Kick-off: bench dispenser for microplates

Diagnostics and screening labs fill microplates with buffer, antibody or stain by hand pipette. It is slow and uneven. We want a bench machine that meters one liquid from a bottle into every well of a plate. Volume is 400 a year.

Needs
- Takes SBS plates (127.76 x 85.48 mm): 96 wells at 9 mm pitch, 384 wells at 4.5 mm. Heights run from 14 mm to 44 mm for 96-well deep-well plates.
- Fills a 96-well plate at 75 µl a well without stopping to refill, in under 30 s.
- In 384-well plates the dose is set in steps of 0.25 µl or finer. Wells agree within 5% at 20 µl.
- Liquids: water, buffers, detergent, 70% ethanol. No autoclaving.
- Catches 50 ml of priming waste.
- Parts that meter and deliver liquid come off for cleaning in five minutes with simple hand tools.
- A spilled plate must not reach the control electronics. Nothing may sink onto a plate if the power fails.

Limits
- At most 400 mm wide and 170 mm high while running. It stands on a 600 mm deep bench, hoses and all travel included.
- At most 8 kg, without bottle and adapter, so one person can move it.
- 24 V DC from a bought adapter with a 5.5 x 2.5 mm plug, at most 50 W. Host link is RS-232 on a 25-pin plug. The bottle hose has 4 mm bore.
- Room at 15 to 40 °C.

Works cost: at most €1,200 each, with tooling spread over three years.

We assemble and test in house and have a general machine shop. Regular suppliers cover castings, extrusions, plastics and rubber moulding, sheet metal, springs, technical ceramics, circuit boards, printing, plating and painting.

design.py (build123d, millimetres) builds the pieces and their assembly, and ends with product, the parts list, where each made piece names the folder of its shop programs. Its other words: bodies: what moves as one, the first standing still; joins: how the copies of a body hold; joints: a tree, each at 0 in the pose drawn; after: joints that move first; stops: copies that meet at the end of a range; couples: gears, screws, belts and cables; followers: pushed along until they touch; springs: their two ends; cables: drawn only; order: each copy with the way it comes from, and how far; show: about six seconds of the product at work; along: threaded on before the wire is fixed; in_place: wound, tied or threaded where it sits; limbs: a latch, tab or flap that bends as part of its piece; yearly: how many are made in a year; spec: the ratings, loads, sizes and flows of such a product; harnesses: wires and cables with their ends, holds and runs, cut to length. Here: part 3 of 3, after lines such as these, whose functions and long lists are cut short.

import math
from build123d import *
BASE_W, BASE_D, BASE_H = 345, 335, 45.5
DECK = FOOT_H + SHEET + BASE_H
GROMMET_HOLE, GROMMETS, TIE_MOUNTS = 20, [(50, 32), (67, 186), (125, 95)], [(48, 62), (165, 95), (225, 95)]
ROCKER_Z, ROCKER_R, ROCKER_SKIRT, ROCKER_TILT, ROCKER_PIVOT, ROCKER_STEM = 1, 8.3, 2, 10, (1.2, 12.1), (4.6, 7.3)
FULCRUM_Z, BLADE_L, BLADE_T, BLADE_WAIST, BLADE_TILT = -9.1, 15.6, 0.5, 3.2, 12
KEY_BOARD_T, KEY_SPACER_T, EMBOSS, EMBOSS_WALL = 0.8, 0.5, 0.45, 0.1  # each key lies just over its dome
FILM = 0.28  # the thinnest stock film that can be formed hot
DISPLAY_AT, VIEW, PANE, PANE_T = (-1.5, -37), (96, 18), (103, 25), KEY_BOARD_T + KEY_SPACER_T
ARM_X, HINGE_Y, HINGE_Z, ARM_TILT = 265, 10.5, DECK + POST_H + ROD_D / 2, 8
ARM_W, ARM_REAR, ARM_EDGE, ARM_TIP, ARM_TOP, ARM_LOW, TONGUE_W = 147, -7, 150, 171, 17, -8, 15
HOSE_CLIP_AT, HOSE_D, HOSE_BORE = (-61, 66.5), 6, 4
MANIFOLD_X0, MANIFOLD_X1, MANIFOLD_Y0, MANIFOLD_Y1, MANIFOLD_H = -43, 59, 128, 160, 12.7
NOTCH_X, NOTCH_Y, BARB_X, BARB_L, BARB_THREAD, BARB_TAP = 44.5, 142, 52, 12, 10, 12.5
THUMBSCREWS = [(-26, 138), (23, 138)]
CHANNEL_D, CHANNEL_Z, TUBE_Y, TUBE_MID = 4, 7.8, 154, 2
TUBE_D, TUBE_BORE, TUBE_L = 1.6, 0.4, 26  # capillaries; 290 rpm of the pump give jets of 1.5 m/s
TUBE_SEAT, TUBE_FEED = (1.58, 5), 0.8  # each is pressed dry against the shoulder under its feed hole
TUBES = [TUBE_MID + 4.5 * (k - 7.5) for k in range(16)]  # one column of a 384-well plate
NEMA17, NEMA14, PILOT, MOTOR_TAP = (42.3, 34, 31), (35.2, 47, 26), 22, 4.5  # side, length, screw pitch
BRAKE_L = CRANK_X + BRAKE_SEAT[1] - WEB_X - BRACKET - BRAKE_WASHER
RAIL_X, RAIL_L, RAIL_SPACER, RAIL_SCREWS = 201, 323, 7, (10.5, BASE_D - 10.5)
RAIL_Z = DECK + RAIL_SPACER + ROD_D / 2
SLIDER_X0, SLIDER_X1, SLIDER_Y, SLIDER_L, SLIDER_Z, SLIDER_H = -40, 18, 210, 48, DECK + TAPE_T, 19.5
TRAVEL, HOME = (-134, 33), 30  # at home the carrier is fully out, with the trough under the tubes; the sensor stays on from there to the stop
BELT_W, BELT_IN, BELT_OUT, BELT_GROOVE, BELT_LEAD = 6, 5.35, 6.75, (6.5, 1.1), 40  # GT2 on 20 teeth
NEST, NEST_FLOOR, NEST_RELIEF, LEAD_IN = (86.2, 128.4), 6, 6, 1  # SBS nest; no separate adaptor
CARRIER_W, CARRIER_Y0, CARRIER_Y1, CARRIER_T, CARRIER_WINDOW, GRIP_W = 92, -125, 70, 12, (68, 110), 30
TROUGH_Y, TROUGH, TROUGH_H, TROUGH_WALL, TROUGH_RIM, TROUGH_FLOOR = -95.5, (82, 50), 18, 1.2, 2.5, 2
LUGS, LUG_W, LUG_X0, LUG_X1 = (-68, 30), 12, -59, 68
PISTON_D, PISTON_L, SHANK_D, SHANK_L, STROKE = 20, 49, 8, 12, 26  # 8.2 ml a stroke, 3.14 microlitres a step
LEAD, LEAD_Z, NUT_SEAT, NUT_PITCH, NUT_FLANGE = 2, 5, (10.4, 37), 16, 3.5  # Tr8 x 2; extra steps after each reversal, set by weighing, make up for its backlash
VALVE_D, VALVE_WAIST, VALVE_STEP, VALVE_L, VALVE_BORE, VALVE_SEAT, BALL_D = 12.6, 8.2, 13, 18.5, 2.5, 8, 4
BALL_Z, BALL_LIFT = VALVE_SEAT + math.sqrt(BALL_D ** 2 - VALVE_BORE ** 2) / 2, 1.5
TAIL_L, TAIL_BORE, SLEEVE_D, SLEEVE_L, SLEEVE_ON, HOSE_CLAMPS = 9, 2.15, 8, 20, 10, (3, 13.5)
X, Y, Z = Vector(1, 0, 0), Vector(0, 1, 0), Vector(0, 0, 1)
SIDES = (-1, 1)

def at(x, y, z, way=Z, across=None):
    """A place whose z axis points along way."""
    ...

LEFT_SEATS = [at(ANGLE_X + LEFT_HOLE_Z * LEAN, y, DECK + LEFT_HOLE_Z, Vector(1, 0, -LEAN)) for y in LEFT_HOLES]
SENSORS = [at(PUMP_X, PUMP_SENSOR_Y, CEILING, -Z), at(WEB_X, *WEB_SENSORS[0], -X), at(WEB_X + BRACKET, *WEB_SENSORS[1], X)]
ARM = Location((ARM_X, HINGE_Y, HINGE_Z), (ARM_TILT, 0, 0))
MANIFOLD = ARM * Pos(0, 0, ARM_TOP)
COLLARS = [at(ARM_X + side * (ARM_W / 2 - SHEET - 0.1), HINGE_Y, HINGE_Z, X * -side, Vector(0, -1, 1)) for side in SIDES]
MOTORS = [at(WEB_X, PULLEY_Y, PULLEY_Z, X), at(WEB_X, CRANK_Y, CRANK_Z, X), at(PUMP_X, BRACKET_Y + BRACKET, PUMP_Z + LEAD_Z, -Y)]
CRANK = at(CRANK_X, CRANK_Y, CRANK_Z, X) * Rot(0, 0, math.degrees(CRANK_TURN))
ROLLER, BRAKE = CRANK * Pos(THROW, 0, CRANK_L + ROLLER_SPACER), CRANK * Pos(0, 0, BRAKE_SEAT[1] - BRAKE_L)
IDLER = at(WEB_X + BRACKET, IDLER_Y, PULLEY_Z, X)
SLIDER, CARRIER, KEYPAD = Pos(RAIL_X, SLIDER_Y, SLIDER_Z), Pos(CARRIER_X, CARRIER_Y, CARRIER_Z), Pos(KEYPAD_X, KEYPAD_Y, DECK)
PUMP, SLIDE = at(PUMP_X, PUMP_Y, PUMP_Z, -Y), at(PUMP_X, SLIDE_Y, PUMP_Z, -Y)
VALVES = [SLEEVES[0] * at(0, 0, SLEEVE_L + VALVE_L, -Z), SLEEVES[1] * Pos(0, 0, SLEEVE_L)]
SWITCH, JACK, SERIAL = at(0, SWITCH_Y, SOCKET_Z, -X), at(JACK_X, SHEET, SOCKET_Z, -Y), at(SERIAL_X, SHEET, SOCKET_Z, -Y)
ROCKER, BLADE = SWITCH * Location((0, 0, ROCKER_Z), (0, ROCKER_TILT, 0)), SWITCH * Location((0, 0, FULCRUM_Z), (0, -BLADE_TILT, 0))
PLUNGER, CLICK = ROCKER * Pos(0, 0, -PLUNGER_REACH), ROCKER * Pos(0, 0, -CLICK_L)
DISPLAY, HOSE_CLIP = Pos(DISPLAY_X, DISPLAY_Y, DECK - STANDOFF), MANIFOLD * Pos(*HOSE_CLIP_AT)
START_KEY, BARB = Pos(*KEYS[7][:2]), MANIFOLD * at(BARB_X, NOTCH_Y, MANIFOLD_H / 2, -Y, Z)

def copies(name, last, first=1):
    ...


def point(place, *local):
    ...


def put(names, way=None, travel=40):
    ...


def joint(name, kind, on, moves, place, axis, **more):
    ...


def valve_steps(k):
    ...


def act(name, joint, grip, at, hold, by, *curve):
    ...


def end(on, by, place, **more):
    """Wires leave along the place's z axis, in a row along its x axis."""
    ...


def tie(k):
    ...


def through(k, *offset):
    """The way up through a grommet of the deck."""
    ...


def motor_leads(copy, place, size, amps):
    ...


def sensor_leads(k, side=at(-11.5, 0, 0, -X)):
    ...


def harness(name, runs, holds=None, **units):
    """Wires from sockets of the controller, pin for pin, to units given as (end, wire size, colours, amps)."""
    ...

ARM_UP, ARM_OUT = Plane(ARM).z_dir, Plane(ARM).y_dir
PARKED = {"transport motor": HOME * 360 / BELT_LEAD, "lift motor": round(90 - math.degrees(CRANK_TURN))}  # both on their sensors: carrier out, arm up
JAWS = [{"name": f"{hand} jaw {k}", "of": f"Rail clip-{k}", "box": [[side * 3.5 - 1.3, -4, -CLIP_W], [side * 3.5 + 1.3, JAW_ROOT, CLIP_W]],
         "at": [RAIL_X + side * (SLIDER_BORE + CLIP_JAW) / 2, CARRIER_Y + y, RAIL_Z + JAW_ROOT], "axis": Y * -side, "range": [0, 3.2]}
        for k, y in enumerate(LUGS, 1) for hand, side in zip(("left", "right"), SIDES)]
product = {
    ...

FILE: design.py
    "joins": [
        # Nuts, studs and standoffs are clinched: the sheet flows into their heads, which are not drawn
        *[[name, "Base-1", "press"] for name in copies("Deck nut", 8) + copies("Lip nut", 6) + copies("Knob nut", 1) + copies("Board standoff", 4)
          + copies("Slider stop", 2) + copies("Display standoff", 4) + copies("Pump standoff", 2) + copies("Deck stud", 4)],
        *[[name, "Bulkhead-1", "press"] for name in copies("Bulkhead stud", 4)],
        *[[name, "Cover angle-1", "press"] for name in copies("Angle nut", 2)],
        *[[name, "Arm-1", "press"] for name in copies("Arm nut", 2)],
        *[[name, "Manifold-1", "press"] for name in copies("End plug", 2) + copies("Dispense tube", 16)],
        ["Guide bush-1", "Pump block-1", "press"], ["Slide insert-1", "Pump slide-1", "press"], ["Piston stem-1", "Piston-1", "glue"],
        *[[name, "Base-1", "snap"] for name in copies("Hole plug", 4) + copies("Grommet", 3) + ["Power switch-1"]],
        # Hoses are stretched over their spigots
        ["Port hose-2", "Syringe head-1", "press"], ["Port hose-1", "Valve housing-1", "press"], ["Port hose-2", "Valve housing-2", "press"],
        *[[f"Hose clamp-{k + 1}", f"Port hose-{k // 2 + 1}", "clamp"] for k in range(4)],
        ["Serial pins-1", "Serial plug-1", "crimp"],  # as bought, with the shell closed round its insert
        ["Magnet-1", "Crank-1", "glue"], ["Drive pin-1", "Carrier-1", "press"], ["Hose clip-1", "Arm-1", "glue"], ["Bulkhead grommet-1", "Bulkhead-1", "snap"],
        *[[name, "Base-1", "glue"] for name in ("Key board-1", "Display pane-1", *copies("Glide tape", 2), *copies("Tie mount", 3), *copies("Post seal", 2))],
        ["Key spacer-1", "Key board-1", "glue"], ["Key overlay-1", "Key spacer-1", "glue"], ["Key overlay-1", "Display pane-1", "glue"],
    ],
    "joints": [
        joint("lift motor", "hinge", "frame", "crank", CRANK, X, holds_by=["Friction washer-1", "Stepper motor-2"]),
        joint("roller", "hinge", "crank", "roller", ROLLER, X),
        joint("arm", "hinge", "frame", "arm", ARM, X, range=[-ARM_TILT - 0.5, 60]),  # with the hose off it swings on to 131, onto the posts
        joint("thumbscrew", "screw", "arm", "thumbscrew", MANIFOLD * Pos(*THUMBSCREWS[1], MANIFOLD_H), ARM_UP, pitch=0.5, range=[0, 2000], comes_out=True),
        joint("transport motor", "hinge", "frame", "pulley", MOTORS[0], X, range=[end * 360 / BELT_LEAD for end in TRAVEL]),
        joint("idler", "hinge", "frame", "idler", IDLER, X),
        joint("transport", "slide", "frame", "slider", Pos(RAIL_X, SLIDER_Y, RAIL_Z), Y, range=TRAVEL),
        # The clips hold the carrier down, and a hand only once they have let go
        joint("carrier", "slide", "slider", "carrier", CARRIER, Z, range=[0, 25], comes_out=True, after=PARKED, holds_by="hand"),
        joint("trough", "slide", "carrier", "trough", CARRIER * Pos(0, TROUGH_Y), Z, range=[0, 20], comes_out=True, after=PARKED, lifts_off=True),
        joint("plate", "slide", "carrier", "plate", CARRIER, Z, range=[0, 20], loose=True),
        joint("pump motor", "hinge", "frame", "lead screw", MOTORS[2], -Y, range=[side * STROKE * 180 / LEAD for side in SIDES]),
        joint("piston", "slide", "frame", "piston", SLIDE, -Y, range=[-STROKE / 2, STROKE / 2]),
        joint("inlet line", "slide", "frame", "inlet line", VALVES[0], -Y, range=[0, SLEEVE_ON + 2], comes_out=True, holds_by=["Port hose-1", "Syringe head-1"]),
        joint("inlet valve", "slide", "inlet line", "inlet ball", VALVES[0] * Pos(0, 0, BALL_Z), Y, range=[0, BALL_LIFT], holds_by="load"),
        joint("outlet valve", "slide", "frame", "outlet ball", VALVES[1] * Pos(0, 0, BALL_Z), -Y, range=[0, BALL_LIFT], holds_by="load"),
        joint("power", "hinge", "frame", "rocker", ROCKER, Z, range=[0, 2 * ROCKER_TILT], holds_by=["Switch plunger-1", "Contact blade-1"]),
        joint("switch plunger", "slide", "rocker", "switch plunger", PLUNGER, Plane(ROCKER).z_dir, range=[0, 1]),
        joint("contact blade", "hinge", "frame", "contact blade", BLADE, -Z, range=[0, 2 * BLADE_TILT]),
    ],
    "stops": [
        {"joint": "carrier", "at": 0, "between": ["Rail clip-1", "Rail-1"]},
        {"joint": "trough", "at": 0, "between": ["Priming trough-1", "Carrier-1"]},
        {"joint": "transport", "at": TRAVEL[0], "between": ["Slider-1", "Slider stop-1"]},
        {"joint": "transport", "at": TRAVEL[1], "between": ["Slider-1", "Slider stop-2"]},
        {"joint": "piston", "at": STROKE / 2, "between": ["Pump slide-1", "Pump block-1"]},
        {"joint": "piston", "at": -STROKE / 2, "between": ["Flange screw-1", "Pump motor-1"]},
        *[{"joint": "power", "at": angle, "between": ["Rocker-1", "Power switch-1"]} for angle in (0, 2 * ROCKER_TILT)],
        *[{"joint": "contact blade", "at": angle, "between": ["Contact blade-1", "Power switch-1"]} for angle in (0, 2 * BLADE_TILT)],
    ],
    "couples": [
        {"follows": "piston", "drive": "pump motor", "ratio": -LEAD / 360, "between": ["Lead nut-1", "Lead screw-1"]},
        {"follows": "idler", "drive": "transport motor", "between": ["Idler-1", "Pulley-1"], "belt": "Belt-1"},
        {"follows": "transport", "drive": "transport motor", "ratio": BELT_LEAD / 360, "between": ["Belt clamp-1", "Pulley-1"], "belt": "Belt-1"},
    ],
    "limbs": JAWS,
    "followers": [{"joint": "arm", "between": ["Arm-1", "Roller outer ring-1"], "toward": -1},
                  {"joint": "switch plunger", "between": ["Switch plunger-1", "Contact blade-1"], "toward": -1},
                  {"joint": "contact blade", "between": ["Contact blade-1", "Switch plunger-1"], "toward": 1},
                  *[{"joint": jaw["name"], "between": [jaw["name"], "Rail-1"], "toward": -1} for jaw in JAWS]],
    "springs": [{"copy": "Brake spring-1", "from": ["crank", BRAKE.position], "to": ["crank", point(BRAKE, 0, 0, BRAKE_L)]},
                {"copy": "Switch spring-1", "from": ["switch plunger", CLICK.position], "to": ["rocker", ROCKER.position]}],
    "harnesses": [
        {"name": "Power", "after": "Board screw-1",
         "ends": {"jack": end("Power jack-1", "solder", JACK * at(0, 0, -16.5, -Z), pitch=6),
                  "switch": end("Power switch-1", "spade 4.8", SWITCH * at(3.5, 0, -13, -Z), pitch=7), "J1": {"board": "Controller board-1", "ref": "J1"}},
         "holds": {"tie": tie(1), "fork": {"at": [50, 85, 32], "along": Z}},
         "runs": [["jack", 80, [36, 55, 22], "fork"], ["switch", 30, "fork"], ["fork", 30, "tie", 115, *through(1, -3, 0), [50, 45, 95], "J1"]],
         "wires": [["SUPPLY", "jack.1", "switch.1", "AWG20 red", 1.7], ["VIN", "switch.2", "J1.1", "AWG20 orange", 1.7],
                   ["GND", "jack.2", "J1.2", "AWG20 black", 1.7]]},
        harness("Serial", [["unit J2", 105, *through(1, 3, 0), [60, 45, 88], "J2"]],
                J2=(end("Serial plug-1", "solder", SERIAL * at(-8, 1.42, -6.5, -Z), pins={k: point(SERIAL, 2.77 * (k - 7), 1.42, -6.5) for k in (2, 3, 7)}),
                    "AWG26", "yellow green black", 0.02)),
        harness("Pump", [["unit J4", 80, "far tie", 62, "near tie", 85, *through(3, 0, 0), "fork", 40, "J4"], ["unit J6", 80, "far tie"], ["fork", 40, "J6"]],
                {"near tie": tie(2), "far tie": tie(3), "fork": {"at": [*GROMMETS[2], DECK + 28], "along": Z}},
                J4=motor_leads("Pump motor-1", MOTORS[2], NEMA14, 0.6), J6=sensor_leads(1)),
        harness("Belt motor", [["unit J3", 60, [118, 72, 95], "J3"]], J3=motor_leads("Stepper motor-1", MOTORS[0] * Rot(0, 0, 180), NEMA17, 0.6)),
        harness("Lift motor", [["unit J5", 70, [112, 118, 105], "J5"]], J5=motor_leads("Stepper motor-2", MOTORS[1], NEMA17, 0.6)),
        harness("Belt sensor", [["unit J8", 128, [148, 198, 72], [115, 180, 90], "J8"]], J8=sensor_leads(2)),
        harness("Lift sensor", [["unit J7", 34, "tape", 140, [165, 110, 120], [149, 105, 117], [110, 125, 120], "J7"]],
                {"tape": {"by": "tape", "on": "Bulkhead-1", "at": point(SENSORS[2], -24, 10, 1.3), "along": -Y}}, J7=sensor_leads(3, at(0, 5.5, 0, Y))),
        harness("Display", [["unit J9", 105, *through(2, -3, 2), [54, 175, 86], "J9"]],
                J9=(end("Display-1", "JST PH 4", DISPLAY * at(-10, -17.5, -5.6, -Y)), "AWG26", "black red blue yellow", 0.06)),
        harness("Keys", [["unit J10", 55, "tape", 120, *through(2, 3, -2), [68, 174, 88], "J10"]],
                {"tape": {"by": "tape", "on": "Display-1", "at": point(DISPLAY, 4, -8, -11.6), "along": -Y}},
                J10=({"board": "Key board-1", "ref": "J1"}, "AWG28", "brown red orange yellow green blue violet grey white black", 0.01)),
        {"name": "Inlet hose",
         "ends": {"valve": end("Valve housing-1", "fitting", VALVES[0] * at(0, 0, -TAIL_L, -Z)),
                  "bottle": {"by": "open", "at": [BASE_W, -125, HOSE_D / 2], "out": -X, "body": "inlet line"}},
         "runs": [["valve", 95, "bottle"]], "cables": [{"kind": "clear EVA hose 6x4", "d": HOSE_D, "from": "valve", "to": "bottle"}]},
        {"name": "Outlet hose",
         "ends": {"valve": end("Valve housing-2", "fitting", VALVES[1] * Pos(0, 0, VALVE_L + TAIL_L)), "barb": end("Inlet barb-1", "fitting", BARB * Pos(0, 0, BARB_L))},
         "holds": {"clip": {"by": "Hose clip-1", "at": point(HOSE_CLIP, -2, 0, 5), "along": ARM_OUT}},
         "runs": [["valve", 280, [255, -115, 65], [215, -60, 105], "clip", 150, [260, 105, 130], "barb"]],
         "cables": [{"kind": "clear EVA hose 6x4", "d": HOSE_D, "from": "valve", "to": "barb"}]},
    ],
    "order": [
        put("Base-1"),  # its nuts, studs and standoffs are clinched before it is coated
        put(copies("Deck nut", 8) + copies("Board standoff", 4) + copies("Slider stop", 2), -Z, 60),
        put(copies("Display standoff", 4) + copies("Pump standoff", 2) + copies("Deck stud", 4), Z),
        *[{"put": [f"Lip nut-{k}" for k in nuts], "path": [Z * 4, X * 20 * side, Z * -20]} for nuts, side in (((1, 2, 5), 1), ((3, 4, 6), -1))],
        put("Knob nut-1", -X), put(copies("Grommet", 3) + copies("Glide tape", 2) + ["Bulkhead gasket-1"], Z),
        put("Power jack-1", Y), put("Jack nut-1", -Y), put(["Serial plug-1", "Serial pins-1"], Y), put(copies("Jack post", 2), -Y),
        put(["Power switch-1", "Rocker-1", "Switch spring-1", "Switch plunger-1", "Contact blade-1"], -X),
        put(copies("Hinge post", 2), Z), put(copies("Post screw", 2), -Z, 60), put(copies("Hole plug", 4), -Y),
        put(["Home sensor-1", *copies("Tie mount", 3)], -Z), put(copies("Sensor nut", 2), -Z),
        {"group": "slide", "steps": [
            put("Pump slide-1"), put("Slide insert-1", -Z), put("Ring magnet-1", Z), put("Magnet screw-1", Z), put("Lead nut-1", Y), put(copies("Flange screw", 2), Y)]},
        {"group": "pump motor", "steps": [
            put("Pump bracket-1"), put(["Pump motor-1", "Lead screw-1"], Y, 70), put(copies("Motor screw", 12, 9), -Y)]},
        {"group": "piston", "steps": [put("Piston-1"), put("Piston stem-1", Y)]},
        {"group": "pump", "steps": [
            put("Pump block-1"), put("Guide bush-1", -Y), put(copies("Guide rod", 2), Y), put("@slide", Y, 100), put("@pump motor", Y, 60),
            put(copies("Guide rod screw", 2), Y, 60), put("@piston", -Y, 60), put("Piston set screw-1", -Z)]},
        put("@pump", -Z, 60), put(copies("Block screw", 2) + copies("Bracket nut", 2), -Z, 50),
        put("Display-1", -Z, 50), put(copies("Display screw", 4), -Z),
        put(["Key board-1", "Display pane-1"], Z), put("Key spacer-1", Z), put("Key overlay-1", Z),
        put(copies("Rail spacer", 2), Z),
        {"group": "rail", "steps": [put("Slider-1"), put("Ring magnet-2", -X), put("Magnet screw-2", -X), put("Rail-1", -Y, 160)]},
        put("@rail", Z), put(copies("Rail screw", 2), Z),
        {"group": "crank", "steps": [
            put("Crank-1"), put("Magnet-1", -X), put("Roller spacer-1", X), put(["Roller inner ring-1", "Roller outer ring-1"], X), put("Roller screw-1", X)]},
        {"group": "idler", "steps": [put("Idler screw-1"), put(["Idler-1", "Idler sleeve-1"], -X), put("Idler nut-1", -X)]},
        {"group": "bulkhead", "steps": [
            put("Bulkhead-1"), put(copies("Bulkhead stud", 4, 3), -X), put(copies("Bulkhead stud", 2) + ["Bulkhead grommet-1"], X),
            put(copies("Cover standoff", 2), X), put(copies("Standoff screw", 2), -X),
            put("Home sensor-2", -X), put(copies("Sensor nut", 4, 3), -X), put("Home sensor-3", X), put(copies("Sensor nut", 6, 5), X),
            put(["Stepper motor-1", "Motor shaft-1"], -X), put(["Stepper motor-2", "Motor shaft-2"], -X), put(copies("Motor screw", 8), X),
            put("Pulley-1", X), put("Pulley set screw-1", Z), put("Pulley set screw-2", Y), put("@idler", X), put("Idler lock nut-1", -X),
            {"put": ["Belt-1"], "in_place": "wound"},  # slipped over the flanges, and the idler then drawn tight
            put("Friction washer-1", X), put("Brake spring-1", X), put("@crank", X), put("Crank set screw-1", Plane(CRANK).y_dir)]},
        {"group": "angle", "steps": [put("Cover angle-1"), put(copies("Angle nut", 2), Plane(LEFT_SEATS[0]).z_dir)]},
        put("@bulkhead", Z, 60), put("@angle", Z), put(copies("Deck screw", 6), Z),
        put("Belt clamp-1", X, 70), put(copies("Clamp screw", 2), Z),
        put("Controller board-1", Z), put(copies("Board screw", 4), Z),
        put("Hinge rod-1", Z), put(copies("Rod screw", 2), Z), put("Collar-1", -X, 16), put("Collar-2", X),
        put(copies("Collar set screw", 2), Plane(COLLARS[0]).x_dir),
        {"group": "arm", "steps": [put("Arm-1"), put(copies("Arm nut", 2), -ARM_UP), put("Hose clip-1", ARM_UP)]},
        put("@arm", ARM_UP, 60), put("Hinge bush-1", -X, 6), put("Hinge bush-2", X), put(copies("E-clip", 2), Z),
        put(copies("Post seal", 2), -Z, 5),  # once the posts are set
        put("Cover-1", Z, 110), put(copies("Cover washer", 2), X), put(copies("Cover washer", 4, 3), -X),
        put(copies("Cover screw", 2), X), put(copies("Cover screw", 4, 3), -X),
        put("Bottom plate-1", -Z), put(copies("Bottom screw", 2) + copies("Foot", 4), -Z), put(copies("Foot screw", 4), -Z), put("Side knob-1", X),
        {"group": "head", "steps": [put("Syringe head-1"), put("Back-up ring-1", Y), put("Piston seal-1", Y)]},
        put("@head", -Y), put(copies("Head washer", 2), -Y), put(copies("Lock washer", 2), -Y), put(copies("Head screw", 2), -Y),
        *valve_steps(1), *valve_steps(2),
        {"group": "carrier", "steps": [
            put("Carrier-1"), put("Drive pin-1", -X), put(copies("Rail clip", 2) + copies("Levelling screw", 2), Z), put(copies("Clip screw", 4), Z),
            put(copies("Levelling nut", 2), Z), put("Priming trough-1", Z)]},
        {"put": ["@carrier"], "path": [[0, 0, 22], [0, 200, 0]]},
        {"group": "manifold", "steps": [
            put("Manifold-1"), put(copies("Dispense tube", 16), -ARM_UP), put("End plug-1", -X), put("End plug-2", X),
            put("Barb seal-1", -ARM_OUT), put("Inlet barb-1", -ARM_OUT)]},
        put("@manifold", ARM_UP), put(copies("Thumbscrew", 2), ARM_UP), put("Microplate-1", Z, 100),
    ],
    "spec": {
        "size": [359, 425, 150], "grams": 5950,
        "volts": 24, "watts": 40, "bar": 1.5, "range_c": [15, 40],
        "mates": [["Carrier-1", "SBS nest"], ["Microplate-1", "SBS plate"], ["Microplate-1", "wells 96"]],
        "wetted": [f"{name}-1" for name in ("Syringe head", "Piston", "Piston seal", "Back-up ring", "Port hose", "Valve housing", "Valve ball",
                                            "Inlet barb", "Barb seal", "Manifold", "End plug", "Dispense tube", "Priming trough")],
        "meets": ["water", "ethanol"],
        "flows": [  # the two valves open in turn, never together
            {"of": "water", "bar": 1.5, "in": point(VALVES[0], 0, 0, 1 - TAIL_L), "out": point(VALVES[1], 0, 0, VALVE_L + TAIL_L - 1),
             "open": {"inlet valve": BALL_LIFT, "outlet valve": BALL_LIFT}, "shut": {"inlet valve": 0, "outlet valve": 0}, "bore": TUBE_BORE},
            {"of": "water", "bar": 1.5, "in": point(BARB, 0, 0, BARB_L - 1), "out": point(MANIFOLD, TUBES[0], TUBE_Y, TUBE_SEAT[1] + 1 - TUBE_L), "bore": TUBE_BORE},
        ],
        "work": [  # torques at the currents that the drivers are set to
            {"drive": "pump motor", "by": "motor", "out": "piston", "travel": STROKE, "newtons": 60, "rated": 132},
            {"drive": "transport motor", "by": "motor", "out": "transport", "travel": TRAVEL[1] - TRAVEL[0], "newtons": 3, "rated": 115},
        ],
        "loads": [{"in": "Syringe head-1", "bar": 1.5}, {"on": "Carrier-1", "newtons": 5, "way": -Z}],
        "acts": [
            act("thumbscrew tight", "thumbscrew", "Thumbscrew-2", point(MANIFOLD, *THUMBSCREWS[1], MANIFOLD_H + 2), "Manifold-1",
                [["Thumbscrew-2", "Manifold-1"]], (1500, 3), (40, 5), (0, 200)),
            act("hose on barb", "inlet line", "Valve housing-1", point(VALVES[0], 0, 0, VALVE_L / 2), "Base-1",
                [["Port hose-1", "Syringe head-1"]], (12, 0), (10, 3), (5, 18), (0, 48)),
            act("carrier snap on", "carrier", "Carrier-1", point(CARRIER, LUG_X0 + 10, LUGS[1], CARRIER_T), "Base-1",
                [[jaw["name"], "Rail-1"] for jaw in JAWS], (5, -2), (3, -2), (2.3, 10), (0.8, -2), (0, 2)),
            act("switch on", "power", "Rocker-1", point(SWITCH, -6, 0, 5), "Base-1",
                ["Switch spring-1", ["Switch plunger-1", "Contact blade-1"]], (0, 3), (6.5, 2.3), (10, 0.7), (13.5, -0.8), (19.5, -1.3), (20, 3)),
            act("plate in nest", "plate", "Microplate-1", point(CARRIER, 0, 0, NEST_FLOOR + 10), "Base-1",
                [["Microplate-1", "Carrier-1"]], (20, -0.4), (0.5, -0.4), (0, 1)),
            {"act": "key press", "mate": "fingertip", "from": 0, "to": 0.35, "grip": "Key overlay-1", "at": point(KEYPAD * START_KEY, 0, 0, PANE_T + EMBOSS + FILM),
             "hold": "Base-1", "by": ["dome of the switch", "bending of the film"], "curve": [[0, 0], [0.2, 3.7], [0.3, 3.1], [0.35, 5]], "source": "worked"},
            act("arm up", "arm", "Arm-1", point(MANIFOLD, (TONGUE_W - ARM_W) / 2, ARM_TIP - 6), "Base-1", ["its weight"], (0, 0.8), (30, 0.6)),
            act("trough out", "trough", "Priming trough-1", point(CARRIER, 0, TROUGH_Y, TROUGH_H), "Base-1", ["its weight"], (0, 0.1), (20, 0.1)),
        ],
    },
    "show": [
        {"move": {"power": 20}, "seconds": 0.3},
        {"light": True, "seconds": 0.3},
        {"move": {"pump motor": 2300, "inlet valve": 1}, "seconds": 0.8},
        {"move": {"transport motor": -279, "lift motor": -115, "inlet valve": 0}, "seconds": 1},
        {"move": {"transport motor": -1170, "pump motor": -2300, "outlet valve": 1}, "seconds": 2.6, "steady": True},
        {"move": {"transport motor": 0, "lift motor": 0, "outlet valve": 0}, "seconds": 1},
    ],
}
